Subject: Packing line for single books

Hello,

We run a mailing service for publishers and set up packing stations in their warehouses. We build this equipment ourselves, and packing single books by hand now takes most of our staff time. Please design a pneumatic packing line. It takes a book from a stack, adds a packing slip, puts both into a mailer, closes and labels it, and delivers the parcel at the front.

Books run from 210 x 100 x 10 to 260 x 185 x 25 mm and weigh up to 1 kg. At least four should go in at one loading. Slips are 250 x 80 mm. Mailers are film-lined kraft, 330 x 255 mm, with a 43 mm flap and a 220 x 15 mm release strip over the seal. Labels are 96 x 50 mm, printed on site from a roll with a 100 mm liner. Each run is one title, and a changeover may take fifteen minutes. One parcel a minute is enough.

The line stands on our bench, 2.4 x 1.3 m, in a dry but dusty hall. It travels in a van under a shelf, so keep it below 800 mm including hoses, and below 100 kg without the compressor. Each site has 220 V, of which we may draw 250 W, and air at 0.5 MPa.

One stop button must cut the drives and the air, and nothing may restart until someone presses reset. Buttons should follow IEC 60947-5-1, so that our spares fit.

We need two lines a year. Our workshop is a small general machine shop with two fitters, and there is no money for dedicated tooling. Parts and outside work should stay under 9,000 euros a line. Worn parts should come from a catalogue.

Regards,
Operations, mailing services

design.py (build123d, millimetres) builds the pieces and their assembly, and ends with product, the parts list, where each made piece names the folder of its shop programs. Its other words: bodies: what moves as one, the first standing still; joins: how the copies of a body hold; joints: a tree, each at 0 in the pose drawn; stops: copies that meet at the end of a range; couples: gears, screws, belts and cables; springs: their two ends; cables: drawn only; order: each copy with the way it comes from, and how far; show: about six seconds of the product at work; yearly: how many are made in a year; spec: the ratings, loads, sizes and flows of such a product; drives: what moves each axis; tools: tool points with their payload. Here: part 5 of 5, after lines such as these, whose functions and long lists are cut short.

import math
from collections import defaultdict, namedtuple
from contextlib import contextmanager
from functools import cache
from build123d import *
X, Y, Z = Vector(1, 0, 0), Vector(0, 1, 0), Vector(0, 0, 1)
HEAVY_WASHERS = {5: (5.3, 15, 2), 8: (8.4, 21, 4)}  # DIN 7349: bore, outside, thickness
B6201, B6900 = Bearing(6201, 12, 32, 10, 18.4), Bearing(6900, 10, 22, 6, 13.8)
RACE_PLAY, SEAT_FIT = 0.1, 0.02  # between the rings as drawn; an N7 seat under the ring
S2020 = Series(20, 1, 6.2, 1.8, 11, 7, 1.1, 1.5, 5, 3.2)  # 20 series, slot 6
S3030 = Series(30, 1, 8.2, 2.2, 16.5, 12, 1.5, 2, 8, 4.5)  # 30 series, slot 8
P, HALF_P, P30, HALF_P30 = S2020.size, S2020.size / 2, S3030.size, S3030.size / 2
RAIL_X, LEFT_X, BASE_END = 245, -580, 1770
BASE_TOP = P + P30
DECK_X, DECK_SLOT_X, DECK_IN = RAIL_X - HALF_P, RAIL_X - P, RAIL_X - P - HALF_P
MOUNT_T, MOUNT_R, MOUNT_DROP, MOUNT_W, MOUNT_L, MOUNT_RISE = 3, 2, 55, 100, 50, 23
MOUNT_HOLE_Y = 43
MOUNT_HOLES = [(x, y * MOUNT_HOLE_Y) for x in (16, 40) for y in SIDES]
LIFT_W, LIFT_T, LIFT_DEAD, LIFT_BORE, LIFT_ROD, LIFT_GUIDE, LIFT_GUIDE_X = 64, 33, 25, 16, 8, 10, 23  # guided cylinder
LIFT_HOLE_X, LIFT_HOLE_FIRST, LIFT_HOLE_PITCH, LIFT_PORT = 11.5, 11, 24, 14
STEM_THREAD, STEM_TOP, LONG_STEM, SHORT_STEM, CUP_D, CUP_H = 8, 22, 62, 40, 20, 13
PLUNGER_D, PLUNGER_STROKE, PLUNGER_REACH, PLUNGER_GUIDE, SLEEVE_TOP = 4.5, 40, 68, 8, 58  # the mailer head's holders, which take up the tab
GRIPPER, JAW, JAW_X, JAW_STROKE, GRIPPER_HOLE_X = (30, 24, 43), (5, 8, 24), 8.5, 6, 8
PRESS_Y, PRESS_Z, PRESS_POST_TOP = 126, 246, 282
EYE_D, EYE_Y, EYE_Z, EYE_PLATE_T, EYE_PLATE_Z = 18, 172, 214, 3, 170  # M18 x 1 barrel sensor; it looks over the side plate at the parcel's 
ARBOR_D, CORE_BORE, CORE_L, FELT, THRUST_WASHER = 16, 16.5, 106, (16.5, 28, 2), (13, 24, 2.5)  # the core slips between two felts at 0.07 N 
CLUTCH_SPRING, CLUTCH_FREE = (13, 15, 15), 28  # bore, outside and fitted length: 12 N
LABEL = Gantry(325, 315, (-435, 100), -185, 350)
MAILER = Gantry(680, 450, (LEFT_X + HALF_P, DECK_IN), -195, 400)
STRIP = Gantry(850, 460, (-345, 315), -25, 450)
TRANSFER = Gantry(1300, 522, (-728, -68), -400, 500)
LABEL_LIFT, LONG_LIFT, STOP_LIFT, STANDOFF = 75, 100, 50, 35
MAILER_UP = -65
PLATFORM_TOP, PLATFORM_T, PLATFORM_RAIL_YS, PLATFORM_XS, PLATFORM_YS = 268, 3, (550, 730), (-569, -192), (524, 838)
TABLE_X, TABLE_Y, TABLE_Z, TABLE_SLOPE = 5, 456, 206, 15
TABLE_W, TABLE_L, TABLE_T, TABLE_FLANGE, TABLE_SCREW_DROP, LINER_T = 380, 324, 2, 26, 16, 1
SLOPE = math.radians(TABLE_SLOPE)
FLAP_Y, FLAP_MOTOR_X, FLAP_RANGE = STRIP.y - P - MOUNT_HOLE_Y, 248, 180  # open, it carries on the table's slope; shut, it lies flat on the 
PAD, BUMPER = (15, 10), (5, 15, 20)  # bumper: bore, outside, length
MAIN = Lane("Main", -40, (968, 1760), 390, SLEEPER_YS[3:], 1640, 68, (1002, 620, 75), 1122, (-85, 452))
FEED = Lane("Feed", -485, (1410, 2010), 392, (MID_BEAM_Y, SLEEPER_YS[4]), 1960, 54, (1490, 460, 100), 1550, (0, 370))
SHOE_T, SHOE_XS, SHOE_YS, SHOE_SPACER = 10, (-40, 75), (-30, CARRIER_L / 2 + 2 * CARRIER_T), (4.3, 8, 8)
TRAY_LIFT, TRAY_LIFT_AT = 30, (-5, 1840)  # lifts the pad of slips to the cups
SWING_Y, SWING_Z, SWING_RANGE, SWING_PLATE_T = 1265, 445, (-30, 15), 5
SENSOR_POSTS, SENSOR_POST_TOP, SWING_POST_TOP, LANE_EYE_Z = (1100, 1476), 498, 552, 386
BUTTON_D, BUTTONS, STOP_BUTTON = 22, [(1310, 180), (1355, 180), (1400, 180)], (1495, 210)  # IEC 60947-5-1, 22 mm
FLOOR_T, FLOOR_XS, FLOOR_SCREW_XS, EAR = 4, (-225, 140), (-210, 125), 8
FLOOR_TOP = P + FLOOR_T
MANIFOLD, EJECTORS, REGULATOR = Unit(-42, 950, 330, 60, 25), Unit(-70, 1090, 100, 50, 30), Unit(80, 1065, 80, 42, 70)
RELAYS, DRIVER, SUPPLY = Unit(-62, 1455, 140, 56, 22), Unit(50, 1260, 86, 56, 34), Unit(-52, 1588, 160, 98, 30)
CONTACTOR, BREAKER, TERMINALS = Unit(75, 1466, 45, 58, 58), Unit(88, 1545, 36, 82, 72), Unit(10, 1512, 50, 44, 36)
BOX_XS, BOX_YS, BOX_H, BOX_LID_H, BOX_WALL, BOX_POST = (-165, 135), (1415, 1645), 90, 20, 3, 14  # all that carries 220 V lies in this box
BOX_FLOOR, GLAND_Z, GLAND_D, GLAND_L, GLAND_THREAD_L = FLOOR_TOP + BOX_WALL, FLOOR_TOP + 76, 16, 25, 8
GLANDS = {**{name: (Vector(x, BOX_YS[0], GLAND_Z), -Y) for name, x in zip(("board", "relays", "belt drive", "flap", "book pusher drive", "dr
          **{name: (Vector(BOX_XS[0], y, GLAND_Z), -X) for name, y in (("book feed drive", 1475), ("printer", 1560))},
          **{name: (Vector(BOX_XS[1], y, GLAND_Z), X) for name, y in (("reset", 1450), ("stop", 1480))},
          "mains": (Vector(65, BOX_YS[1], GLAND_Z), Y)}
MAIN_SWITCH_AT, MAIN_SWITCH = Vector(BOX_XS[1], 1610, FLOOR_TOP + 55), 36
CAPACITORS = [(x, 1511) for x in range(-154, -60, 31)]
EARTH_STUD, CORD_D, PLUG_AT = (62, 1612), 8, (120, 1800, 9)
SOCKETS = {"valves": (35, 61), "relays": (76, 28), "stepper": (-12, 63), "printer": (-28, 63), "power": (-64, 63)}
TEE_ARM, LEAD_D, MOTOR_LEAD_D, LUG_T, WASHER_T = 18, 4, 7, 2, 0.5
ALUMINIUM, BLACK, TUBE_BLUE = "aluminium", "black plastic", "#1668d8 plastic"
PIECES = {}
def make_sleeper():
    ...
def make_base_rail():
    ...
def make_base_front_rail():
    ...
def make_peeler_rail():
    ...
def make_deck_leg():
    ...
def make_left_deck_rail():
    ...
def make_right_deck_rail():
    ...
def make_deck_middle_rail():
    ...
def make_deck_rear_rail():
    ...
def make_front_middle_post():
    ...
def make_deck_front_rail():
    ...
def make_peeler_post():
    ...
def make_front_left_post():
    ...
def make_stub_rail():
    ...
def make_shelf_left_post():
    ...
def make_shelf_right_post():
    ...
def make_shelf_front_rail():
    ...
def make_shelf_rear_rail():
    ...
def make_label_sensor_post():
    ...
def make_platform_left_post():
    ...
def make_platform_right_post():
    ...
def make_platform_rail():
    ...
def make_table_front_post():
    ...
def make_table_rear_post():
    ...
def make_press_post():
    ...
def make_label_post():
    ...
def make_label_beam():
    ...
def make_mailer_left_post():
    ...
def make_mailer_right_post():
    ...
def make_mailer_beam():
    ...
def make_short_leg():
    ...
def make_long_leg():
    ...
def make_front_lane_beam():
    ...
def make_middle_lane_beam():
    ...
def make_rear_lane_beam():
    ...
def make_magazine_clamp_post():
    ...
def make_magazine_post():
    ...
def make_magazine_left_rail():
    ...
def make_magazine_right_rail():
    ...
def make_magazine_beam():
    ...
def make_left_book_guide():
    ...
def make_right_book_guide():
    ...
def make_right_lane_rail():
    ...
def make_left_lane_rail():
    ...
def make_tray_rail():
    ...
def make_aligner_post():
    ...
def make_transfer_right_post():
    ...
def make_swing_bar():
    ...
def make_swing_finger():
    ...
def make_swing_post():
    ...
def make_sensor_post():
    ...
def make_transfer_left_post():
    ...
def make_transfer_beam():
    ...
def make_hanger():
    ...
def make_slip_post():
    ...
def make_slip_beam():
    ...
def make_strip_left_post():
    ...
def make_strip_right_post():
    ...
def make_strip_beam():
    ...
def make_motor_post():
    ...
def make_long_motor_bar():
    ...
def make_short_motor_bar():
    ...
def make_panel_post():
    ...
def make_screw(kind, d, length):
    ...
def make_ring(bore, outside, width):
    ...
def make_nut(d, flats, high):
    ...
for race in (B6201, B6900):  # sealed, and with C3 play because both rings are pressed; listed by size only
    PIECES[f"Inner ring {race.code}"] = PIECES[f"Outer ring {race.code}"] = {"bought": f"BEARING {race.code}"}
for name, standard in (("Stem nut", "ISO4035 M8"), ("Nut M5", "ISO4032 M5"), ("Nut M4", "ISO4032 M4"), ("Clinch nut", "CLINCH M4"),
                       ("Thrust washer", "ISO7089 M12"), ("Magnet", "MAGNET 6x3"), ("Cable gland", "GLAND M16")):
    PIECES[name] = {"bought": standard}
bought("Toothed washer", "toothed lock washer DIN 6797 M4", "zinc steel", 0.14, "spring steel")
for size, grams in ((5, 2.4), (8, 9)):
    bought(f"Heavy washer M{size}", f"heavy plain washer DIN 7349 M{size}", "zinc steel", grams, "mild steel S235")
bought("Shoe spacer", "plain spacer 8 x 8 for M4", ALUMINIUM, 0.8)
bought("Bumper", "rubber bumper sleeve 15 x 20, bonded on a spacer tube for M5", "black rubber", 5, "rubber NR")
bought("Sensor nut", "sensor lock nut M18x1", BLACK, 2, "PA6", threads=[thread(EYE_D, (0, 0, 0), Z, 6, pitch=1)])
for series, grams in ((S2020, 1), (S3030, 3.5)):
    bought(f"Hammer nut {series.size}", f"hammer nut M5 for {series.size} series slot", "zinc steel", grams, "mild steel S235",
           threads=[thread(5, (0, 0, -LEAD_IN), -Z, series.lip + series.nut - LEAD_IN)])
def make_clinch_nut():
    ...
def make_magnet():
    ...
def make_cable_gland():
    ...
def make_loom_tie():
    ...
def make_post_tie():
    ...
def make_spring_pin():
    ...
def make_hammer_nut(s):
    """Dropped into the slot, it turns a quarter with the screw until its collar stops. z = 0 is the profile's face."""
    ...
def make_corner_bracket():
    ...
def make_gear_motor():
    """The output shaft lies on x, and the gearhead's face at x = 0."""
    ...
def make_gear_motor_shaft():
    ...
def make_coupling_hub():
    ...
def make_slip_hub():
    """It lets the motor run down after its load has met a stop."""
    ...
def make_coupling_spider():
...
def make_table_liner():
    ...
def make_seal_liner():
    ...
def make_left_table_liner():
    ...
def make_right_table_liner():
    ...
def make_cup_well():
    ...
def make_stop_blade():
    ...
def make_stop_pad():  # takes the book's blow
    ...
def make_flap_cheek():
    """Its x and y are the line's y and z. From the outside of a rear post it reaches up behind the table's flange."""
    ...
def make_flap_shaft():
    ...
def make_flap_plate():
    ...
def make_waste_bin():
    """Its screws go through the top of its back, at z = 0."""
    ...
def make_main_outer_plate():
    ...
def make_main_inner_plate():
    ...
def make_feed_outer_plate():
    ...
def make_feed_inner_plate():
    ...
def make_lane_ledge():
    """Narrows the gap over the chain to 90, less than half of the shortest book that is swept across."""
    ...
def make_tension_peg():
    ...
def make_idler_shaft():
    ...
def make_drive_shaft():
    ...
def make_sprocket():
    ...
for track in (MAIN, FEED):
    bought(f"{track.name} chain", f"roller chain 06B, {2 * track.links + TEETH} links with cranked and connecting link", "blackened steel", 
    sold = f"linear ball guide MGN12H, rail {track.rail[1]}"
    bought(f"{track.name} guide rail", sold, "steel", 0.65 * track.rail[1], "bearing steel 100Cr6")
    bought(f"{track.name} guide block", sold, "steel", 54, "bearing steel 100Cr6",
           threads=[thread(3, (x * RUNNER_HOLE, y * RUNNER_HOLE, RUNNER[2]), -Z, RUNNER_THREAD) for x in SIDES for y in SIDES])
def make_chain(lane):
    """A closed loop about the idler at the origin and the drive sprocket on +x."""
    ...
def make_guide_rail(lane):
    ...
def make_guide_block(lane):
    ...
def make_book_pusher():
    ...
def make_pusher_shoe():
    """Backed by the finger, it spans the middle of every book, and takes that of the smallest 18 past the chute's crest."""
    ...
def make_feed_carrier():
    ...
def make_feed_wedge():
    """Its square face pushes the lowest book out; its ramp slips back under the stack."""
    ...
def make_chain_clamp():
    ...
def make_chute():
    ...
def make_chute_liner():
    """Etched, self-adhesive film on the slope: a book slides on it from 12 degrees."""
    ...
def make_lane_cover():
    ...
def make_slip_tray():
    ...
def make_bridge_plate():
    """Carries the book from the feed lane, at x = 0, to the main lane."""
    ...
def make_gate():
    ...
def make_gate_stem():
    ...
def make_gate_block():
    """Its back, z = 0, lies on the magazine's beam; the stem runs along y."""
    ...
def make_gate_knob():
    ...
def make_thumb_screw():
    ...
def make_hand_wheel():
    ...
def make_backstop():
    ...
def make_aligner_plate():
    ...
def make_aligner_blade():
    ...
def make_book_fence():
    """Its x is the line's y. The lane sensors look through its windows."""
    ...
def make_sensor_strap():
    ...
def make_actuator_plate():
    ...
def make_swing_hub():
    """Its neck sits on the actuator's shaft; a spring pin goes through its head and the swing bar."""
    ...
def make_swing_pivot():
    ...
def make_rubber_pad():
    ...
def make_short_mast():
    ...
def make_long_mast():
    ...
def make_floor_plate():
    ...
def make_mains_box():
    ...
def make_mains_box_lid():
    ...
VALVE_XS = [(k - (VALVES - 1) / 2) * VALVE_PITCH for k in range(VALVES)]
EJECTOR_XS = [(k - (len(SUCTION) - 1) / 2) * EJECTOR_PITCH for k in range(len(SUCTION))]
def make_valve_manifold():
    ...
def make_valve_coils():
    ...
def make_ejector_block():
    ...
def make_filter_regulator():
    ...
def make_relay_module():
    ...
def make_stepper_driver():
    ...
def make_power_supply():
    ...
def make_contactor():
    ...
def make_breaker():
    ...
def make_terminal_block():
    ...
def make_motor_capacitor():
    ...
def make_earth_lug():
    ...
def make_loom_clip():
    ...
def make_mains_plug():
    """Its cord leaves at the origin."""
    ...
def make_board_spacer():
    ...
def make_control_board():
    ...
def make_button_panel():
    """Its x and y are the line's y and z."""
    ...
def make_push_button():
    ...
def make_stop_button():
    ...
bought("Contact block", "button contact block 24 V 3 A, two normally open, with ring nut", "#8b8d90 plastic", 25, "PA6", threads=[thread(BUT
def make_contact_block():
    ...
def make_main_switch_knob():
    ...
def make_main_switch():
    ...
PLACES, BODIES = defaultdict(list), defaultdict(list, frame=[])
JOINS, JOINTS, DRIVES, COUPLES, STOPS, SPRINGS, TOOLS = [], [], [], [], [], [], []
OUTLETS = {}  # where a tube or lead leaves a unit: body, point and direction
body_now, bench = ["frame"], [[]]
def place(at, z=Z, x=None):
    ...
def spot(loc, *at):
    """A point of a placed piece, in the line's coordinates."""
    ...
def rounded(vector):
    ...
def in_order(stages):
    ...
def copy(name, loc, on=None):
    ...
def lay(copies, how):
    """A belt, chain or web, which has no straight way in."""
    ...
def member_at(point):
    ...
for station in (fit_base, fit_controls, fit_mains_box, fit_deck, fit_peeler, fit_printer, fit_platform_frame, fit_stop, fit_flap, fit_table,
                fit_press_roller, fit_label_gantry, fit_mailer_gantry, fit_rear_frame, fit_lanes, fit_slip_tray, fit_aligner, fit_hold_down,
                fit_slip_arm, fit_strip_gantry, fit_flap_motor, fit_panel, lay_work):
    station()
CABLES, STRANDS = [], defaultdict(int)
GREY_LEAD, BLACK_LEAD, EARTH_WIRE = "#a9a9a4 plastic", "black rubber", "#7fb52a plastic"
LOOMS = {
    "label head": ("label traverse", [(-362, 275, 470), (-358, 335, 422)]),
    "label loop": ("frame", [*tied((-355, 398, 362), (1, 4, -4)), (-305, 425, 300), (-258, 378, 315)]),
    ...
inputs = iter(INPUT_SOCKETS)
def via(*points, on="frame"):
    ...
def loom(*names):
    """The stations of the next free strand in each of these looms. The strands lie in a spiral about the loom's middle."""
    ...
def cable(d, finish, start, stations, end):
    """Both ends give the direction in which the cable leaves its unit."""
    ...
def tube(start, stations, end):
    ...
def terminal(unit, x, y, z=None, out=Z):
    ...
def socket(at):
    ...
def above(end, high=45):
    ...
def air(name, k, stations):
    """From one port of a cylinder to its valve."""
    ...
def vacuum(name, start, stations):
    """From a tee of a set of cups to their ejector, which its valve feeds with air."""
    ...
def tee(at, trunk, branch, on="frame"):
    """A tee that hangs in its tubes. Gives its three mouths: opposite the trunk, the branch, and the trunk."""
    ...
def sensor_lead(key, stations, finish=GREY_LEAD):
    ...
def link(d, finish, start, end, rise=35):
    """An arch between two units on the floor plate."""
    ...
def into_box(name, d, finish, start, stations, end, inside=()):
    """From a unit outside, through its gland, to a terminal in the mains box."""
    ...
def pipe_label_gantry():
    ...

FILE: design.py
def pipe_mailer_gantry():
    lift = "mailer lift"
    front, rear = tee((-410, 690, 642), X, Y, lift), tee((-455, 740, 632), X, Y, lift)  # the rear pair has its own ejector: alone, it lifts the mouth open
    for k, mouth, points in ((0, rear[0], [(-495, 752, 480), (-520, 745, 595)]), (1, front[0], [(-486, 636, 480), (-470, 660, 605)]),
                             (2, rear[2], [(-314, 753, 490), (-345, 748, 610)]), (3, front[2], [(-320, 630, 490), (-350, 650, 610)])):
        tube(OUTLETS["mailer", "cup", k], via(*points, on=lift), mouth)
    route = ("mailer head", "mailer loop", "mailer")
    vacuum("mailer", front[1], via((-425, 750, 612), on=lift) + loom(*route) + via((-190, 1010, 200)))
    vacuum("mouth", rear[1], via((-462, 775, 608), on=lift) + loom(*route) + via((-190, 1020, 205)))
    sensor_lead((lift, "reed"), via((-434, 742, 606), on="mailer traverse") + loom(*route, "left leads"))
    air(lift, 0, via((-445, 744, 500), (-452, 742, 555), on="mailer traverse") + loom(*route) + via((-280, 930, 185)))
    air(lift, 1, loom(*route) + via((-280, 940, 185)))
    air("mailer traverse", 0, via((95, 658, 428), (105, 688, 420), (40, 696, 436), (-250, 696, 436), (-540, 700, 432)) + loom("mailer"))
    air("mailer traverse", 1, via((-520, 645, 440), (-580, 635, 412), (-655, 645, 425), (-650, 700, 420)) + loom("mailer"))
    sensor_lead(("mailer traverse", "reed", 0), via((-20, 694, 444), (-100, 694, 444), (-470, 694, 444), (-550, 698, 441)) + loom("mailer", "left leads"))
    sensor_lead(("mailer traverse", "reed", 1), via((-410, 702, 442), (-470, 703, 442), (-550, 706, 440)) + loom("mailer", "left leads"))


def pipe_table():
    front, rear, both = tee((60, 580, 190), X, Y), tee((60, 705, 220), X, -Y), tee((60, 642, 200), Y, -Z)
    for k, mouth in enumerate((front[0], rear[0], front[2], rear[2])):
        tube(OUTLETS["table", k], [], mouth)
    tube(front[1], [], both[0])
    tube(rear[1], [], both[2])
    vacuum("table", both[1], loom("table") + via((-10, 1000, 185)))
    for k in (0, 1):
        air("table stop", k, via((58, 565, 148 - 28 * k)) + loom("table"))
    sensor_lead(("table stop", "reed"), via((30, 550, 75), (40, 620, 125)) + loom("table") + via((-60, 1120, 185)))
    sensor_lead("table sensor", via((205, 690, 190), (130, 700, 160)) + loom("table")[1:] + via((-55, 1120, 190)))
    sensor_lead(("flap", "reed", 0), via((-178, 835, 262), (-185, 900, 200), (-170, 1100, 170)))
    sensor_lead(("flap", "reed", 1), via((-181, 828, 317), (-180, 842, 280), (-190, 900, 205), (-175, 1100, 175)))


def pipe_strip_gantry():
    route = ("strip head", "strip loop", "strip")
    for k in (0, 1):
        air("gripper", k, via((160 - 10 * k, 782, 485 + 6 * k), (213, 762, 516 + 7 * k), on="strip lift") + loom(*route))
    air("strip lift", 0, via((242, 782, 490), on="strip traverse") + loom(*route))
    air("strip lift", 1, via((295, 810, 560), on="strip traverse") + loom(*route[1:]))
    air("strip traverse", 0, via((-280, 885, 360), (-250, 910, 255), (-120, 930, 225)))
    air("strip traverse", 1, via((246, 882, 395)) + loom("strip"))
    sensor_lead(("strip lift", "reed"), via((238, 786, 590), on="strip traverse") + loom(*route) + via((-40, 1200, 150)))
    sensor_lead(("strip traverse", "reed", 0), via((-250, 832, 330), (-275, 860, 280), (-295, 900, 190)) + loom("left leads"))
    sensor_lead(("strip traverse", "reed", 1), via((205, 835, 435), (225, 880, 390)) + loom("strip") + via((-30, 1200, 150)))


def pipe_lanes():
    air("transfer", 0, via((-690, 1300, 470), (-620, 1270, 450), (-540, 1262, 372), (-420, 1255, 355), (-310, 1255, 340)) + loom("lanes"))
    air("transfer", 1, via((-58, 1318, 525), (-70, 1285, 490), (-200, 1278, 488), (-285, 1284, 470), (-295, 1275, 370)) + loom("lanes"))
    for k, x in enumerate((-292, -348)):
        air("aligner", k, via((x, 1246, 410), (-305, 1252, 350)) + loom("lanes"))
    sensor_lead(("aligner", "reed"), via((-388, 1235, 405), (-330, 1252, 340)) + loom("lanes")[:-1])
    air("hold-down", 0, loom("lanes"))
    air("hold-down", 1, via((-286, 1260, 498), (-312, 1264, 465), (-305, 1268, 370)) + loom("lanes"))
    for k in (0, 1):
        air("slip tray", k, via((-65 + 8 * k, 1900, 300 - 12 * k)) + loom("tray"))
    sensor_lead(("slip tray", "reed"), via((0, 1892, 268)) + loom("tray")[:2] + via((-80, 1340, 190)))
    air("slip traverse", 0, via((-200, 2005, 450), (-215, 1975, 420), (-255, 1870, 400), (-272, 1780, 260)) + loom("slip"))
    air("slip traverse", 1, via((-215, 1500, 512), (-250, 1505, 480), (-285, 1590, 420), (-280, 1700, 300)) + loom("slip"))
    arm = "slip traverse"
    top, branch, trunk = tee((-262, 1880, 502), -Z, X, arm)
    tube(OUTLETS["slip", "cup", 0], via((-106, 1872, 575), (-183, 1880, 614), (-250, 1880, 575), on=arm), top)
    tube(OUTLETS["slip", "cup", 1], via((86, 1872, 594), (55, 1882, 626), (-81, 1890, 559), on=arm), branch)
    vacuum("slip", trunk, via((-264, 1870, 440), on=arm) + via((-280, 1870, 330), (-275, 1830, 225), (-260, 1750, 240)) + loom("slip"))
    sensor_lead(("transfer", "reed", 0), via((-625, 1280, 480), (-590, 1280, 400), (-565, 1275, 130), (-400, 1290, 90), (-230, 1330, 110)))
    sensor_lead(("transfer", "reed", 1), via((-170, 1282, 505), (-265, 1284, 495), (-268, 1300, 400), (-262, 1320, 220)))
    sensor_lead(("slip traverse", "reed", 0), via((-245, 1890, 415), (-290, 1810, 260), (-305, 1690, 180)) + loom("rear leads"))
    sensor_lead(("slip traverse", "reed", 1), via((-250, 1580, 410), (-268, 1600, 260)) + loom("rear leads"))
    sensor_lead(("book feed", "limit", 0), via((-410, 1560, 235)) + loom("rear leads"))
    sensor_lead(("book feed", "limit", 1), via((-420, 1880, 240), (-360, 1660, 190)) + loom("rear leads"))
    sensor_lead(("book pusher", "limit", 0), via((10, 1060, 245), (-50, 1220, 170)))
    sensor_lead(("book pusher", "limit", 1), via((5, 1540, 220), (-60, 1330, 170)))
    for k, y in enumerate(SENSOR_POSTS):
        sensor_lead(("lane sensor", k), via((134, y - 28, 325), (125, y - 20, 255), (20, 1190 + 130 * k, 165)))


def wire_controls():
    sensor_lead("belt sensor", via((326, 195, 190), (322, 265, 140), (300, 350, 92)) + loom("right side") + via((0, 1200, 115)), BLACK_LEAD)
    for k, (y, z) in enumerate([*BUTTONS, STOP_BUTTON]):
        sensor_lead(("button", k), via((150, y, z - 5), (0, 1290 + 5 * k, 150)))
    for x in EJECTOR_XS:
        link(LEAD_D, GREY_LEAD, terminal(EJECTORS, x + 6, 22), socket(next(inputs)))
    phases = terminal(DRIVER, -25, -22)
    cable(5, BLACK_LEAD, OUTLETS["liner spool"], via((-310, 390, 110), (-312, 860, 105), (-280, 1060, 120), (-100, 1160, 130)) + above(phases, 35), phases)
    link(LEAD_D, GREY_LEAD, socket(SOCKETS["stepper"]), terminal(DRIVER, -10, 22), 50)
    link(8, GREY_LEAD, socket(SOCKETS["valves"]), terminal(MANIFOLD, VALVE_XS[3], 55, MANIFOLD.height + 40), 80)
    tube(terminal(REGULATOR, REGULATOR.length / 2, -12, 30, X), via((165, 1035, 50), (165, 985, 42)), terminal(MANIFOLD, MANIFOLD.length / 2, 15, 15, X))
    cable(8, TUBE_BLUE, terminal(REGULATOR, 25, REGULATOR.width / 2, 30, Y), via((180, 1130, 40), (214, 1200, 30), (215, 1300, 28), (215, 1690, 28)),
          ("frame", Vector(190, 1900, 4), -Y))  # from the compressor


def wire_power():
    motors = {"book feed drive": via((-203, 1880, 315), (-185, 1820, 225), (-195, 1600, 160), (-225, 1510, 110)),
              "belt drive": via((348, 335, 110), (320, 270, 96), (297, 190, 104), (286, 135, 84), (282, 175, 52)) + loom("right side") + via((-35, 1330, 100)),
              "flap": via((310, 712, 262), (302, 720, 130)) + loom("right side")[3:] + via((-5, 1335, 100)),
              "book pusher drive": via((236, 1560, 320), (205, 1540, 255), (120, 1400, 160), (40, 1350, 110))}
    for k, ((name, stations), (x, y)) in enumerate(zip(motors.items(), CAPACITORS)):
        pair = 38 * k - 51
        into_box(name, MOTOR_LEAD_D, BLACK_LEAD, OUTLETS[name], stations, terminal(RELAYS, pair, 20))
        link(LEAD_D, BLACK_LEAD, ("frame", Vector(x + 2 * EAR, y, BOX_FLOOR + 26), Z), terminal(RELAYS, pair - 12, 20), 20)
    for seat in PLACES["Motor bracket"][::3]:  # the belt's and the flap's bracket are bonded to the base rail
        head, y = spot(seat, *MOUNT_HOLES[2], MOUNT_T - MOUNT_DROP + 2), seat.position.Y - 2 * MOUNT_HOLE_Y
        cable(3, EARTH_WIRE, ("frame", head, -Y), via((head.X, y + HALF_P, head.Z), (head.X - HALF_P, y, head.Z - P30)), ("frame", Vector(RAIL_X + HALF_P30, y - P, BASE_TOP - 4), X))
    down = [(-685, 280, 200), (-625, 420, 110), (-540, 490, 75), (-470, 700, 45), (-350, 1260, 60)]
    port = socket(SOCKETS["printer"])
    cable(LEAD_D, BLACK_LEAD, OUTLETS["printer"], via(*down, (-250, 1340, 90)) + above(port, 30), port)
    into_box("printer", LEAD_D, BLACK_LEAD, ("frame", OUTLETS["printer"][1] - Y * P, -X), via(*(Vector(p) + Z * 5 for p in down), (-270, 1520, 90)), terminal(CONTACTOR, -19, -10), via((-70, 1535, 108), (28, 1478, 112)))
    into_box("mains", CORD_D, BLACK_LEAD, ("frame", Vector(PLUG_AT), -Y), [], ("frame", MAIN_SWITCH_AT + (-BOX_WALL - MAIN_SWITCH, -8, 8), -X))
    link(6, BLACK_LEAD, ("frame", MAIN_SWITCH_AT + (-P, 0, MAIN_SWITCH / 2), Z), terminal(BREAKER, 0, 30), 20)
    link(6, BLACK_LEAD, terminal(BREAKER, 0, -30), terminal(TERMINALS, 21, -10), 20)
    link(6, BLACK_LEAD, terminal(TERMINALS, -3, 10), terminal(SUPPLY, 60, 20))
    link(6, BLACK_LEAD, terminal(TERMINALS, 3, -10), terminal(CONTACTOR, -15, 22), 25)
    link(6, BLACK_LEAD, terminal(CONTACTOR, -18, -22), terminal(RELAYS, 62, -20), 25)
    cable(3, EARTH_WIRE, terminal(TERMINALS, 21, 10), via((40, 1545, 78), (54, 1575, 42)), ("frame", Vector(EARTH_STUD[0], EARTH_STUD[1] - 14, FLOOR_TOP + 2), (Z - Y).normalized()))
    link(LEAD_D, GREY_LEAD, terminal(SUPPLY, 72, -42), terminal(CONTACTOR, -8, 22), 25)
    into_box("board", LEAD_D, GREY_LEAD, socket(SOCKETS["power"]), [], terminal(SUPPLY, -40, -42))
    into_box("relays", 5, GREY_LEAD, socket(SOCKETS["relays"]), [], terminal(RELAYS, -38, 20))
    into_box("driver", LEAD_D, GREY_LEAD, terminal(DRIVER, 10, 22), [], terminal(CONTACTOR, -10, -16))
    into_box("dump valve", LEAD_D, GREY_LEAD, terminal(REGULATOR, -2, 18), via((95, 1160, 125)), terminal(CONTACTOR, 5, -16))
    for name, k, y in (("reset", 1, -16), ("stop", len(BUTTONS), 16)):
        into_box(name, LEAD_D, GREY_LEAD, ("frame", OUTLETS["button", k][1] - Z * 8, -X), via(GLANDS[name][0] + (55, 0, 25)), terminal(CONTACTOR, 18, y))


def tie_posts():
    for at in ((RAIL_X, PRESS_Y, 142), (RAIL_X, PRESS_Y, 152), (DECK_SLOT_X, MAILER.y, 305)):
        tie = copy("Post tie", place(at))
        lay([tie], "tied")
        JOINS.append([tie, member_at(Vector(at)).steps[0]["put"][0], "tie"])


for station in (pipe_label_gantry, pipe_mailer_gantry, pipe_table, pipe_strip_gantry, pipe_lanes, wire_controls, wire_power, tie_posts):
    station()

def table_height(y):
    return TABLE_Z + (y - TABLE_Y) * math.tan(SLOPE) + (TABLE_T + LINER_T) / math.cos(SLOPE)


def mailer_down(height):
    """The mailer head runs to its end over a surface, each plunger giving way, and rises until the cups are free."""
    falls = [loc.position.Z - PLUNGER_REACH - height(loc.position.Y) for loc in PLACES["Holder plunger"]]
    end = MAILER_UP + LONG_LIFT
    return [{"move": {"mailer lift": round(lift, 2), **{f"mailer plunger {k + 1}": round(max(0, lift - fall), 2) for k, fall in enumerate(falls)}}, "seconds": 0.25}
            for lift in (min(falls), end, min(falls))]


if __name__ == "__main__":
    def copies(name, piece):
        return [loc * piece for loc in PLACES[name]]

    assembly = Compound(children=[
        *copies("Sleeper", make_sleeper()),  # Sleeper
        *copies("Base rail", make_base_rail()),  # Base rail
        *copies("Base front rail", make_base_front_rail()),  # Base front rail
        *copies("Peeler rail", make_peeler_rail()),  # Peeler rail
        *copies("Deck leg", make_deck_leg()),  # Deck leg
        *copies("Left deck rail", make_left_deck_rail()),  # Left deck rail
        *copies("Right deck rail", make_right_deck_rail()),  # Right deck rail
        *copies("Deck middle rail", make_deck_middle_rail()),  # Deck middle rail
        *copies("Deck rear rail", make_deck_rear_rail()),  # Deck rear rail
        *copies("Front middle post", make_front_middle_post()),  # Front middle post
        *copies("Deck front rail", make_deck_front_rail()),  # Deck front rail
        *copies("Peeler post", make_peeler_post()),  # Peeler post
        *copies("Front left post", make_front_left_post()),  # Front left post
        *copies("Stub rail", make_stub_rail()),  # Stub rail
        *copies("Shelf left post", make_shelf_left_post()),  # Shelf left post
        *copies("Shelf right post", make_shelf_right_post()),  # Shelf right post
        *copies("Shelf front rail", make_shelf_front_rail()),  # Shelf front rail
        *copies("Shelf rear rail", make_shelf_rear_rail()),  # Shelf rear rail
        *copies("Label sensor post", make_label_sensor_post()),  # Label sensor post
        *copies("Platform left post", make_platform_left_post()),  # Platform left post
        *copies("Platform right post", make_platform_right_post()),  # Platform right post
        *copies("Platform rail", make_platform_rail()),  # Platform rail
        *copies("Table front post", make_table_front_post()),  # Table front post
        *copies("Table rear post", make_table_rear_post()),  # Table rear post
        *copies("Press post", make_press_post()),  # Press post
        *copies("Label post", make_label_post()),  # Label post
        *copies("Label beam", make_label_beam()),  # Label beam
        *copies("Mailer left post", make_mailer_left_post()),  # Mailer left post
        *copies("Mailer right post", make_mailer_right_post()),  # Mailer right post
        *copies("Mailer beam", make_mailer_beam()),  # Mailer beam
        *copies("Short leg", make_short_leg()),  # Short leg
        *copies("Long leg", make_long_leg()),  # Long leg
        *copies("Front lane beam", make_front_lane_beam()),  # Front lane beam
        *copies("Middle lane beam", make_middle_lane_beam()),  # Middle lane beam
        *copies("Rear lane beam", make_rear_lane_beam()),  # Rear lane beam
        *copies("Magazine clamp post", make_magazine_clamp_post()),  # Magazine clamp post
        *copies("Magazine post", make_magazine_post()),  # Magazine post
        *copies("Magazine left rail", make_magazine_left_rail()),  # Magazine left rail
        *copies("Magazine right rail", make_magazine_right_rail()),  # Magazine right rail
        *copies("Magazine beam", make_magazine_beam()),  # Magazine beam
        *copies("Left book guide", make_left_book_guide()),  # Left book guide
        *copies("Right book guide", make_right_book_guide()),  # Right book guide
        *copies("Right lane rail", make_right_lane_rail()),  # Right lane rail
        *copies("Left lane rail", make_left_lane_rail()),  # Left lane rail
        *copies("Tray rail", make_tray_rail()),  # Tray rail
        *copies("Aligner post", make_aligner_post()),  # Aligner post
        *copies("Transfer right post", make_transfer_right_post()),  # Transfer right post
        *copies("Swing bar", make_swing_bar()),  # Swing bar
        *copies("Swing finger", make_swing_finger()),  # Swing finger
        *copies("Swing post", make_swing_post()),  # Swing post
        *copies("Sensor post", make_sensor_post()),  # Sensor post
        *copies("Transfer left post", make_transfer_left_post()),  # Transfer left post
        *copies("Transfer beam", make_transfer_beam()),  # Transfer beam
        *copies("Hanger", make_hanger()),  # Hanger
        *copies("Slip post", make_slip_post()),  # Slip post
        *copies("Slip beam", make_slip_beam()),  # Slip beam
        *copies("Strip left post", make_strip_left_post()),  # Strip left post
        *copies("Strip right post", make_strip_right_post()),  # Strip right post
        *copies("Strip beam", make_strip_beam()),  # Strip beam
        *copies("Motor post", make_motor_post()),  # Motor post
        *copies("Long motor bar", make_long_motor_bar()),  # Long motor bar
        *copies("Short motor bar", make_short_motor_bar()),  # Short motor bar
        *copies("Panel post", make_panel_post()),  # Panel post
        *copies("Floor plate", make_floor_plate()),  # Floor plate
        *copies("Control board", make_control_board()),  # Control board
        *copies("Peeler motor cheek", make_peeler_motor_cheek()),  # Peeler motor cheek
        *copies("Liner spool", make_liner_spool()),  # Liner spool
        *copies("Peel bar", make_peel_bar()),  # Peel bar
        *copies("Peel blade", make_peel_blade()),  # Peel blade
        *copies("Label rest", make_label_rest()),  # Label rest
        *copies("Peeler front cheek", make_peeler_front_cheek()),  # Peeler front cheek
        *copies("Printer shelf", make_printer_shelf()),  # Printer shelf
        *copies("Printer fence", make_printer_fence()),  # Printer fence
        *copies("Sensor tab", make_sensor_tab()),  # Sensor tab
        *copies("Lift angle", make_lift_angle()),  # Lift angle
        *copies("Stop blade", make_stop_blade()),  # Stop blade
        *copies("Flap shaft", make_flap_shaft()),  # Flap shaft
        *copies("Flap plate", make_flap_plate()),  # Flap plate
        *copies("Flap cheek", make_flap_cheek()),  # Flap cheek
        *copies("Table", make_table()),  # Table
        *copies("Table liner", make_table_liner()),  # Table liner
        *copies("Cup well", make_cup_well()),  # Cup well
        *copies("Side plate", make_side_plate()),  # Side plate
        *copies("Roller tube", make_roller_tube()),  # Roller tube
        *copies("Idler plug", make_idler_plug()),  # Idler plug
        *copies("Drive plug", make_drive_plug()),  # Drive plug
        *copies("Tension axle", make_tension_axle()),  # Tension axle
        *copies("Tension tube", make_tension_tube()),  # Tension tube
        *copies("Slider bed", make_slider_bed()),  # Slider bed
        *copies("Motor shelf", make_motor_shelf()),  # Motor shelf
        *copies("Motor bracket", make_motor_bracket()),  # Motor bracket
        *copies("Press roller", make_press_roller()),  # Press roller
        *copies("Press sleeve", make_press_sleeve()),  # Press sleeve
        *copies("Bearing block", make_bearing_block()),  # Bearing block
        *copies("Sensor plate", make_sensor_plate()),  # Sensor plate
        *copies("Label cup plate", make_label_cup_plate()),  # Label cup plate
        *copies("Mailer platform", make_mailer_platform()),  # Mailer platform
        *copies("Mailer cup plate", make_mailer_cup_plate()),  # Mailer cup plate
        *copies("Feed outer plate", make_feed_outer_plate()),  # Feed outer plate
        *copies("Feed inner plate", make_feed_inner_plate()),  # Feed inner plate
        *copies("Idler shaft", make_idler_shaft()),  # Idler shaft
        *copies("Drive shaft", make_drive_shaft()),  # Drive shaft
        *copies("Feed carrier", make_feed_carrier()),  # Feed carrier
        *copies("Chain clamp", make_chain_clamp()),  # Chain clamp
        *copies("Feed wedge", make_feed_wedge()),  # Feed wedge
        *copies("Bridge plate", make_bridge_plate()),  # Bridge plate
        *copies("Backstop", make_backstop()),  # Backstop
        *copies("Gate block", make_gate_block()),  # Gate block
        *copies("Gate stem", make_gate_stem()),  # Gate stem
        *copies("Gate", make_gate()),  # Gate
        *copies("Main outer plate", make_main_outer_plate()),  # Main outer plate
        *copies("Main inner plate", make_main_inner_plate()),  # Main inner plate
        *copies("Book pusher", make_book_pusher()),  # Book pusher
        *copies("Chute", make_chute()),  # Chute
        *copies("Feed motor shelf", make_feed_motor_shelf()),  # Feed motor shelf
        *copies("Lane cover", make_lane_cover()),  # Lane cover
        *copies("Slip tray", make_slip_tray()),  # Slip tray
        *copies("Aligner plate", make_aligner_plate()),  # Aligner plate
        *copies("Aligner blade", make_aligner_blade()),  # Aligner blade
        *copies("Actuator plate", make_actuator_plate()),  # Actuator plate
        *copies("Swing hub", make_swing_hub()),  # Swing hub
        *copies("Swing pivot", make_swing_pivot()),  # Swing pivot
        *copies("Short mast", make_short_mast()),  # Short mast
        *copies("Long mast", make_long_mast()),  # Long mast
        *copies("Hanger plate", make_hanger_plate()),  # Hanger plate
        *copies("Paddle", make_paddle()),  # Paddle
        *copies("Slip arm", make_slip_arm()),  # Slip arm
        *copies("Gripper plate", make_gripper_plate()),  # Gripper plate
        *copies("Button panel", make_button_panel()),  # Button panel
        *copies("Bracket gusset", make_bracket_gusset()),  # Bracket gusset
        *copies("Liner core", make_liner_core()),  # Liner core
        *copies("Platform lip", make_platform_lip()),  # Platform lip
        *copies("Seal liner", make_seal_liner()),  # Seal liner
        *copies("Left table liner", make_left_table_liner()),  # Left table liner
        *copies("Right table liner", make_right_table_liner()),  # Right table liner
        *copies("Stop pad", make_stop_pad()),  # Stop pad
        *copies("Lane ledge", make_lane_ledge()),  # Lane ledge
        *copies("Tension peg", make_tension_peg()),  # Tension peg
        *copies("Pusher shoe", make_pusher_shoe()),  # Pusher shoe
        *copies("Chute liner", make_chute_liner()),  # Chute liner
        *copies("Book fence", make_book_fence()),  # Book fence
        *copies("Sensor strap", make_sensor_strap()),  # Sensor strap
        *copies("Corner bracket", make_corner_bracket()),  # Corner bracket
        *copies("Hammer nut 30", make_hammer_nut(S3030)),  # Hammer nut 30
        *copies("Hammer nut 20", make_hammer_nut(S2020)),  # Hammer nut 20
        *copies("Valve manifold", make_valve_manifold()),  # Valve manifold
        *copies("Valve coils", make_valve_coils()),  # Valve coils
        *copies("Ejector block", make_ejector_block()),  # Ejector block
        *copies("Filter regulator", make_filter_regulator()),  # Filter regulator
        *copies("Relay module", make_relay_module()),  # Relay module
        *copies("Stepper driver", make_stepper_driver()),  # Stepper driver
        *copies("Power supply", make_power_supply()),  # Power supply
        *copies("Contactor", make_contactor()),  # Contactor
        *copies("Breaker", make_breaker()),  # Breaker
        *copies("Terminal block", make_terminal_block()),  # Terminal block
        *copies("Motor capacitor", make_motor_capacitor()),  # Motor capacitor
        *copies("Toothed washer", make_ring(4.3, 8, WASHER_T)),  # Toothed washer
        *copies("Earth lug", make_earth_lug()),  # Earth lug
        *copies("Mains plug", make_mains_plug()),  # Mains plug
        *copies("Board spacer", make_board_spacer()),  # Board spacer
        *copies("Stepper", make_stepper()),  # Stepper
        *copies("Stepper shaft", make_stepper_shaft()),  # Stepper shaft
        *copies("Printer base", make_printer_base()),  # Printer base
        *copies("Printer lid", make_printer_lid()),  # Printer lid
        *copies("Printer window", make_printer_window()),  # Printer window
        *copies("Printer fascia", make_printer_fascia()),  # Printer fascia
        *copies("Photo sensor", make_photo_sensor()),  # Photo sensor
        *copies("Guided cylinder 50", make_guided_cylinder(50)),  # Guided cylinder 50
        *copies("Guided rod 50", make_guided_rod(50)),  # Guided rod 50
        *copies("Elbow fitting", make_elbow_fitting()),  # Elbow fitting
        *copies("Rubber pad", make_rubber_pad()),  # Rubber pad
        *copies("Suction cup", make_suction_cup()),  # Suction cup
        *copies("Belt", make_belt()),  # Belt
        *copies("Coupling hub", make_coupling_hub()),  # Coupling hub
        *copies("Coupling spider", make_coupling_spider()),  # Coupling spider
        *copies("Gear motor", make_gear_motor()),  # Gear motor
        *copies("Gear motor shaft", make_gear_motor_shaft()),  # Gear motor shaft
        *copies("Barrel sensor", make_barrel_sensor()),  # Barrel sensor
        *copies("Sensor nut", make_nut(EYE_D, 24, 6)),  # Sensor nut
        *copies("Rodless cylinder 350", make_rodless_cylinder(350)),  # Rodless cylinder 350
        *copies("Slider 350", make_slider(350)),  # Slider 350
        *copies("Reed switch", make_reed_switch()),  # Reed switch
        *copies("Guided cylinder 75", make_guided_cylinder(75)),  # Guided cylinder 75
        *copies("Guided rod 75", make_guided_rod(75)),  # Guided rod 75
        *copies("Short cup stem", make_cup_stem("Short cup stem", SHORT_STEM)),  # Short cup stem
        *copies("Rodless cylinder 400", make_rodless_cylinder(400)),  # Rodless cylinder 400
        *copies("Slider 400", make_slider(400)),  # Slider 400
        *copies("Guided cylinder 100", make_guided_cylinder(100)),  # Guided cylinder 100
        *copies("Guided rod 100", make_guided_rod(100)),  # Guided rod 100
        *copies("Standoff", make_standoff()),  # Standoff
        *copies("Long cup stem", make_cup_stem("Long cup stem", LONG_STEM)),  # Long cup stem
        *copies("Sprocket", make_sprocket()),  # Sprocket
        *copies("Feed chain", make_chain(FEED)),  # Feed chain
        *copies("Feed guide rail", make_guide_rail(FEED)),  # Feed guide rail
        *copies("Feed guide block", make_guide_block(FEED)),  # Feed guide block
        *copies("Hand wheel", make_hand_wheel()),  # Hand wheel
        *copies("Gate knob", make_gate_knob()),  # Gate knob
        *copies("Thumb screw", make_thumb_screw()),  # Thumb screw
        *copies("Main chain", make_chain(MAIN)),  # Main chain
        *copies("Main guide rail", make_guide_rail(MAIN)),  # Main guide rail
        *copies("Main guide block", make_guide_block(MAIN)),  # Main guide block
        *copies("Guided cylinder 30", make_guided_cylinder(30)),  # Guided cylinder 30
        *copies("Guided rod 30", make_guided_rod(30)),  # Guided rod 30
        *copies("Vane actuator", make_vane_actuator()),  # Vane actuator
        *copies("Vane shaft", make_vane_shaft()),  # Vane shaft
        *copies("Spring pin", make_spring_pin()),  # Spring pin
        *copies("Rodless cylinder 500", make_rodless_cylinder(500)),  # Rodless cylinder 500
        *copies("Slider 500", make_slider(500)),  # Slider 500
        *copies("Rodless cylinder 450", make_rodless_cylinder(450)),  # Rodless cylinder 450
        *copies("Slider 450", make_slider(450)),  # Slider 450
        *copies("Gripper", make_gripper()),  # Gripper
        *copies("Gripper jaw", make_gripper_jaw()),  # Gripper jaw
        *copies("Push button", make_push_button()),  # Push button
        *copies("Contact block", make_contact_block()),  # Contact block
        *copies("Stop button", make_stop_button()),  # Stop button
        *copies("Stop contact block", make_contact_block()),  # Stop contact block
        *copies("Label liner", make_label_liner()),  # Label liner
        *copies("Label", make_label()),  # Label
        *copies("Sample book", make_sample_book()),  # Sample book
        *copies("Book tab", make_book_tab()),  # Book tab
        *copies("Loom clip", make_loom_clip()),  # Loom clip
        *copies("Tee fitting", make_tee_fitting()),  # Tee fitting
        *copies("Mains box", make_mains_box()),  # Mains box
        *copies("Mains box lid", make_mains_box_lid()),  # Mains box lid
        *copies("Main switch", make_main_switch()),  # Main switch
        *copies("Main switch knob", make_main_switch_knob()),  # Main switch knob
        *copies("Cable gland", make_cable_gland()),  # Cable gland
        *copies("Waste bin", make_waste_bin()),  # Waste bin
        *copies("Slip hub", make_slip_hub()),  # Slip hub
        *copies("Holder sleeve", make_holder_sleeve()),  # Holder sleeve
        *copies("Holder plunger", make_holder_plunger()),  # Holder plunger
        *copies("Magnet", make_magnet()),  # Magnet
        *copies("Set collar", make_set_collar()),  # Set collar
        *copies("Loom tie", make_loom_tie()),  # Loom tie
        *copies("Post tie", make_post_tie()),  # Post tie
        *copies("Bumper", make_ring(*BUMPER)),  # Bumper
        *copies("Shoe spacer", make_ring(*SHOE_SPACER)),  # Shoe spacer
        *copies("Felt washer", make_ring(*FELT)),  # Felt washer
        *copies("Thrust washer", make_ring(*THRUST_WASHER)),  # Thrust washer
        *copies("Clutch spring", make_ring(*CLUTCH_SPRING)),  # Clutch spring
        *copies("Heavy washer M5", make_ring(*HEAVY_WASHERS[5])),  # Heavy washer M5
        *copies("Heavy washer M8", make_ring(*HEAVY_WASHERS[8])),  # Heavy washer M8
        *copies("Button screw M4x16", make_screw("Button", 4, 16)),  # Button screw M4x16
        *copies("Button screw M5x8", make_screw("Button", 5, 8)),  # Button screw M5x8
        *copies("Button screw M5x10", make_screw("Button", 5, 10)),  # Button screw M5x10
        *copies("Button screw M5x12", make_screw("Button", 5, 12)),  # Button screw M5x12
        *copies("Button screw M5x20", make_screw("Button", 5, 20)),  # Button screw M5x20
        *copies("Button screw M5x25", make_screw("Button", 5, 25)),  # Button screw M5x25
        *copies("Button screw M5x30", make_screw("Button", 5, 30)),  # Button screw M5x30
        *copies("Button screw M5x50", make_screw("Button", 5, 50)),  # Button screw M5x50
        *copies("Button screw M8x25", make_screw("Button", 8, 25)),  # Button screw M8x25
        *copies("Button screw M8x50", make_screw("Button", 8, 50)),  # Button screw M8x50
        *copies("Cap screw M3x6", make_screw("Cap", 3, 6)),  # Cap screw M3x6
        *copies("Cap screw M3x10", make_screw("Cap", 3, 10)),  # Cap screw M3x10
        *copies("Cap screw M4x8", make_screw("Cap", 4, 8)),  # Cap screw M4x8
        *copies("Cap screw M4x10", make_screw("Cap", 4, 10)),  # Cap screw M4x10
        *copies("Cap screw M4x12", make_screw("Cap", 4, 12)),  # Cap screw M4x12
        *copies("Cap screw M4x20", make_screw("Cap", 4, 20)),  # Cap screw M4x20
        *copies("Cap screw M4x25", make_screw("Cap", 4, 25)),  # Cap screw M4x25
        *copies("Cap screw M4x30", make_screw("Cap", 4, 30)),  # Cap screw M4x30
        *copies("Cap screw M5x8", make_screw("Cap", 5, 8)),  # Cap screw M5x8
        *copies("Cap screw M5x10", make_screw("Cap", 5, 10)),  # Cap screw M5x10
        *copies("Cap screw M5x12", make_screw("Cap", 5, 12)),  # Cap screw M5x12
        *copies("Cap screw M5x16", make_screw("Cap", 5, 16)),  # Cap screw M5x16
        *copies("Cap screw M5x20", make_screw("Cap", 5, 20)),  # Cap screw M5x20
        *copies("Cap screw M5x35", make_screw("Cap", 5, 35)),  # Cap screw M5x35
        *copies("Countersunk screw M3x8", make_screw("Countersunk", 3, 8)),  # Countersunk screw M3x8

        *copies("Countersunk screw M3x10", make_screw("Countersunk", 3, 10)),  # Countersunk screw M3x10
        *copies("Countersunk screw M4x10", make_screw("Countersunk", 4, 10)),  # Countersunk screw M4x10
        *copies("Countersunk screw M5x12", make_screw("Countersunk", 5, 12)),  # Countersunk screw M5x12
        *copies("Countersunk screw M5x16", make_screw("Countersunk", 5, 16)),  # Countersunk screw M5x16
        *copies("Set screw M4x5", make_screw("Set", 4, 5)),  # Set screw M4x5
        *copies("Set screw M4x8", make_screw("Set", 4, 8)),  # Set screw M4x8
        *copies("Set screw M5x6", make_screw("Set", 5, 6)),  # Set screw M5x6
        *copies("Set screw M5x12", make_screw("Set", 5, 12)),  # Set screw M5x12
        *copies("Clinch nut", make_clinch_nut()),  # Clinch nut
        *copies("Inner ring 6201", make_ring(B6201.bore, B6201.race, B6201.width)),  # Inner ring 6201
        *copies("Inner ring 6900", make_ring(B6900.bore, B6900.race, B6900.width)),  # Inner ring 6900
        *copies("Nut M4", make_nut(4, 7, 3.2)),  # Nut M4
        *copies("Nut M5", make_nut(5, 8, 4.7)),  # Nut M5
        *copies("Outer ring 6201", make_ring(B6201.race + RACE_PLAY, B6201.outside, B6201.width)),  # Outer ring 6201
        *copies("Outer ring 6900", make_ring(B6900.race + RACE_PLAY, B6900.outside, B6900.width)),  # Outer ring 6900
        *copies("Stem nut", make_nut(STEM_THREAD, 13, 4)),  # Stem nut
    ])

product = {
    "name": "Pneumatic book packing line",
    "yearly": 2,
    "pieces": PIECES,
    "bodies": BODIES,
    "joins": JOINS,
    "joints": JOINTS,
    "stops": STOPS,
    "springs": SPRINGS,
    "couples": COUPLES,
    "drives": DRIVES,
    "tools": TOOLS,
    # Supplies: 220 V 6 A from the plug through main switch and breaker to the terminal block, all in the mains box; earthed at the floor plate's
    #   stud. 24 V 6.25 A from the power supply for the valves (1.9 A if all were on), stepper (1.2 A), printer (2.5 A while it prints), relays,
    #   sensors and board (0.6 A). 5 V 0.5 A from the board's converter. Air at 0.5 MPa from the filter regulator to the manifold.
    # Belt, flap, book feed and book pusher motors (220 V 0.2 A, friction brakes): a run and a reversing relay each, with a capacitor;
    #   black 7 mm leads with an earth core. The relay coils hang on the board's socket "relays".
    # Liner spool stepper (2 A): the stepper driver, black 5 mm lead; step, direction and enable from the socket "stepper".
    # Thirteen air actuators and five ejectors: the valves in the order of VALVE_OF, blue 6 mm tube; grey 8 mm cable from the socket "valves".
    # Eighteen reed switches (traverses, guided cylinders, flap), five vacuum sensors, four end sensors, two lane sensors, label, table and belt
    #   sensor, three buttons and the stop button's second contact: the board's 36 input sockets, 4 mm leads of two or three cores.
    # Printer: black 4 mm leads from the socket "printer" and the contactor.
    # Stop circuit, grey 4 mm leads: 24 V, the stop button, then the reset button and the contactor's holding contact side by side, then its coil.
    #   The contactor feeds the motors, the stepper driver, the printer and the dump valve. Once dropped it stays off until reset is pressed, and the air comes back slowly.
    "cables": CABLES,
    "order": in_order(bench[0]),
    "show": [
        {"move": {"book feed": FEED.range[1], "book pusher": MAIN.range[1], "mailer lift": MAILER_UP, "hold-down": SWING_RANGE[0]}, "seconds": 1.2},
        *mailer_down(lambda y: PLATFORM_TOP + PLATFORM_T),  # take a mailer
        {"move": {"book feed": 0, "mailer lift": MAILER_UP, "slip tray": TRAY_LIFT}, "seconds": 1},  # the lowest book leaves the magazine
        {"move": {"transfer": TRANSFER.stroke, "mailer traverse": MAILER.stroke, "slip tray": 0}, "seconds": 1},  # book to the main lane, mailer to the table
        *mailer_down(lambda y: table_height(y + CUP_D / 2)),  # press it onto the table's cups
        {"move": {"transfer": 0, "slip traverse": LABEL.stroke, "mailer lift": MAILER_UP}, "seconds": 0.8},  # slip onto the book; the rear cups open the mailer
        {"move": {"slip traverse": 0, "book pusher": 180}, "seconds": 0.8},
        {"move": {"aligner": LABEL_LIFT, "liner spool": 240, "liner core": -40}, "seconds": 0.5},  # square the book; peel a label, the core slipping
        {"move": {"aligner": 0, "book pusher": 110, "label lift": 12}, "seconds": 0.4},
        {"move": {"hold-down": 6, "label lift": 0}, "seconds": 0.3},
        {"move": {"hold-down": 0}, "seconds": 0.2},
        {"move": {"book pusher": MAIN.range[0]}, "seconds": 0.8},  # the book slides down the chute into the mailer
        {"move": {"mailer traverse": 0, "strip lift": 60}, "seconds": 0.8},
        {"move": {"right jaw": JAW_STROKE, "left jaw": JAW_STROKE}, "seconds": 0.3},  # grip the release strip's tab
        {"move": {"strip lift": 0}, "seconds": 0.3},
        {"move": {"strip traverse": STRIP.stroke, "label traverse": LABEL.stroke}, "seconds": 0.9},  # pull it off
        {"move": {"flap": FLAP_RANGE, "label lift": 39}, "seconds": 0.7},  # close the flap; label the parcel before
        {"move": {"strip traverse": 0, "label lift": 0}, "seconds": 0.8},  # the strip comes back behind the shut flap
        {"move": {"right jaw": 0, "left jaw": 0}, "seconds": 0.3},  # and falls into the bin
        {"move": {"flap": 0, "table stop": -STOP_LIFT}, "seconds": 0.7},
        {"move": {"belt drive": 720, "label traverse": 0, "book pusher": 0}, "seconds": 1.3},  # out under the press roller
    ],
    "spec": {
        "grams": 80000,
        "volts": 220,
        "watts": 250,
        "flows": [{"of": "air", "bar": 5, "in": rounded(OUTLETS["strip lift", 0][1]), "bore": 1.5,  # through a throttle elbow into its cylinder
                   "out": rounded(spot(PLACES[f"Guided cylinder {LONG_LIFT}"][-1], 0, -(LIFT_BORE + LIFT_ROD) / 4, -LIFT_PORT))}],
    },
}
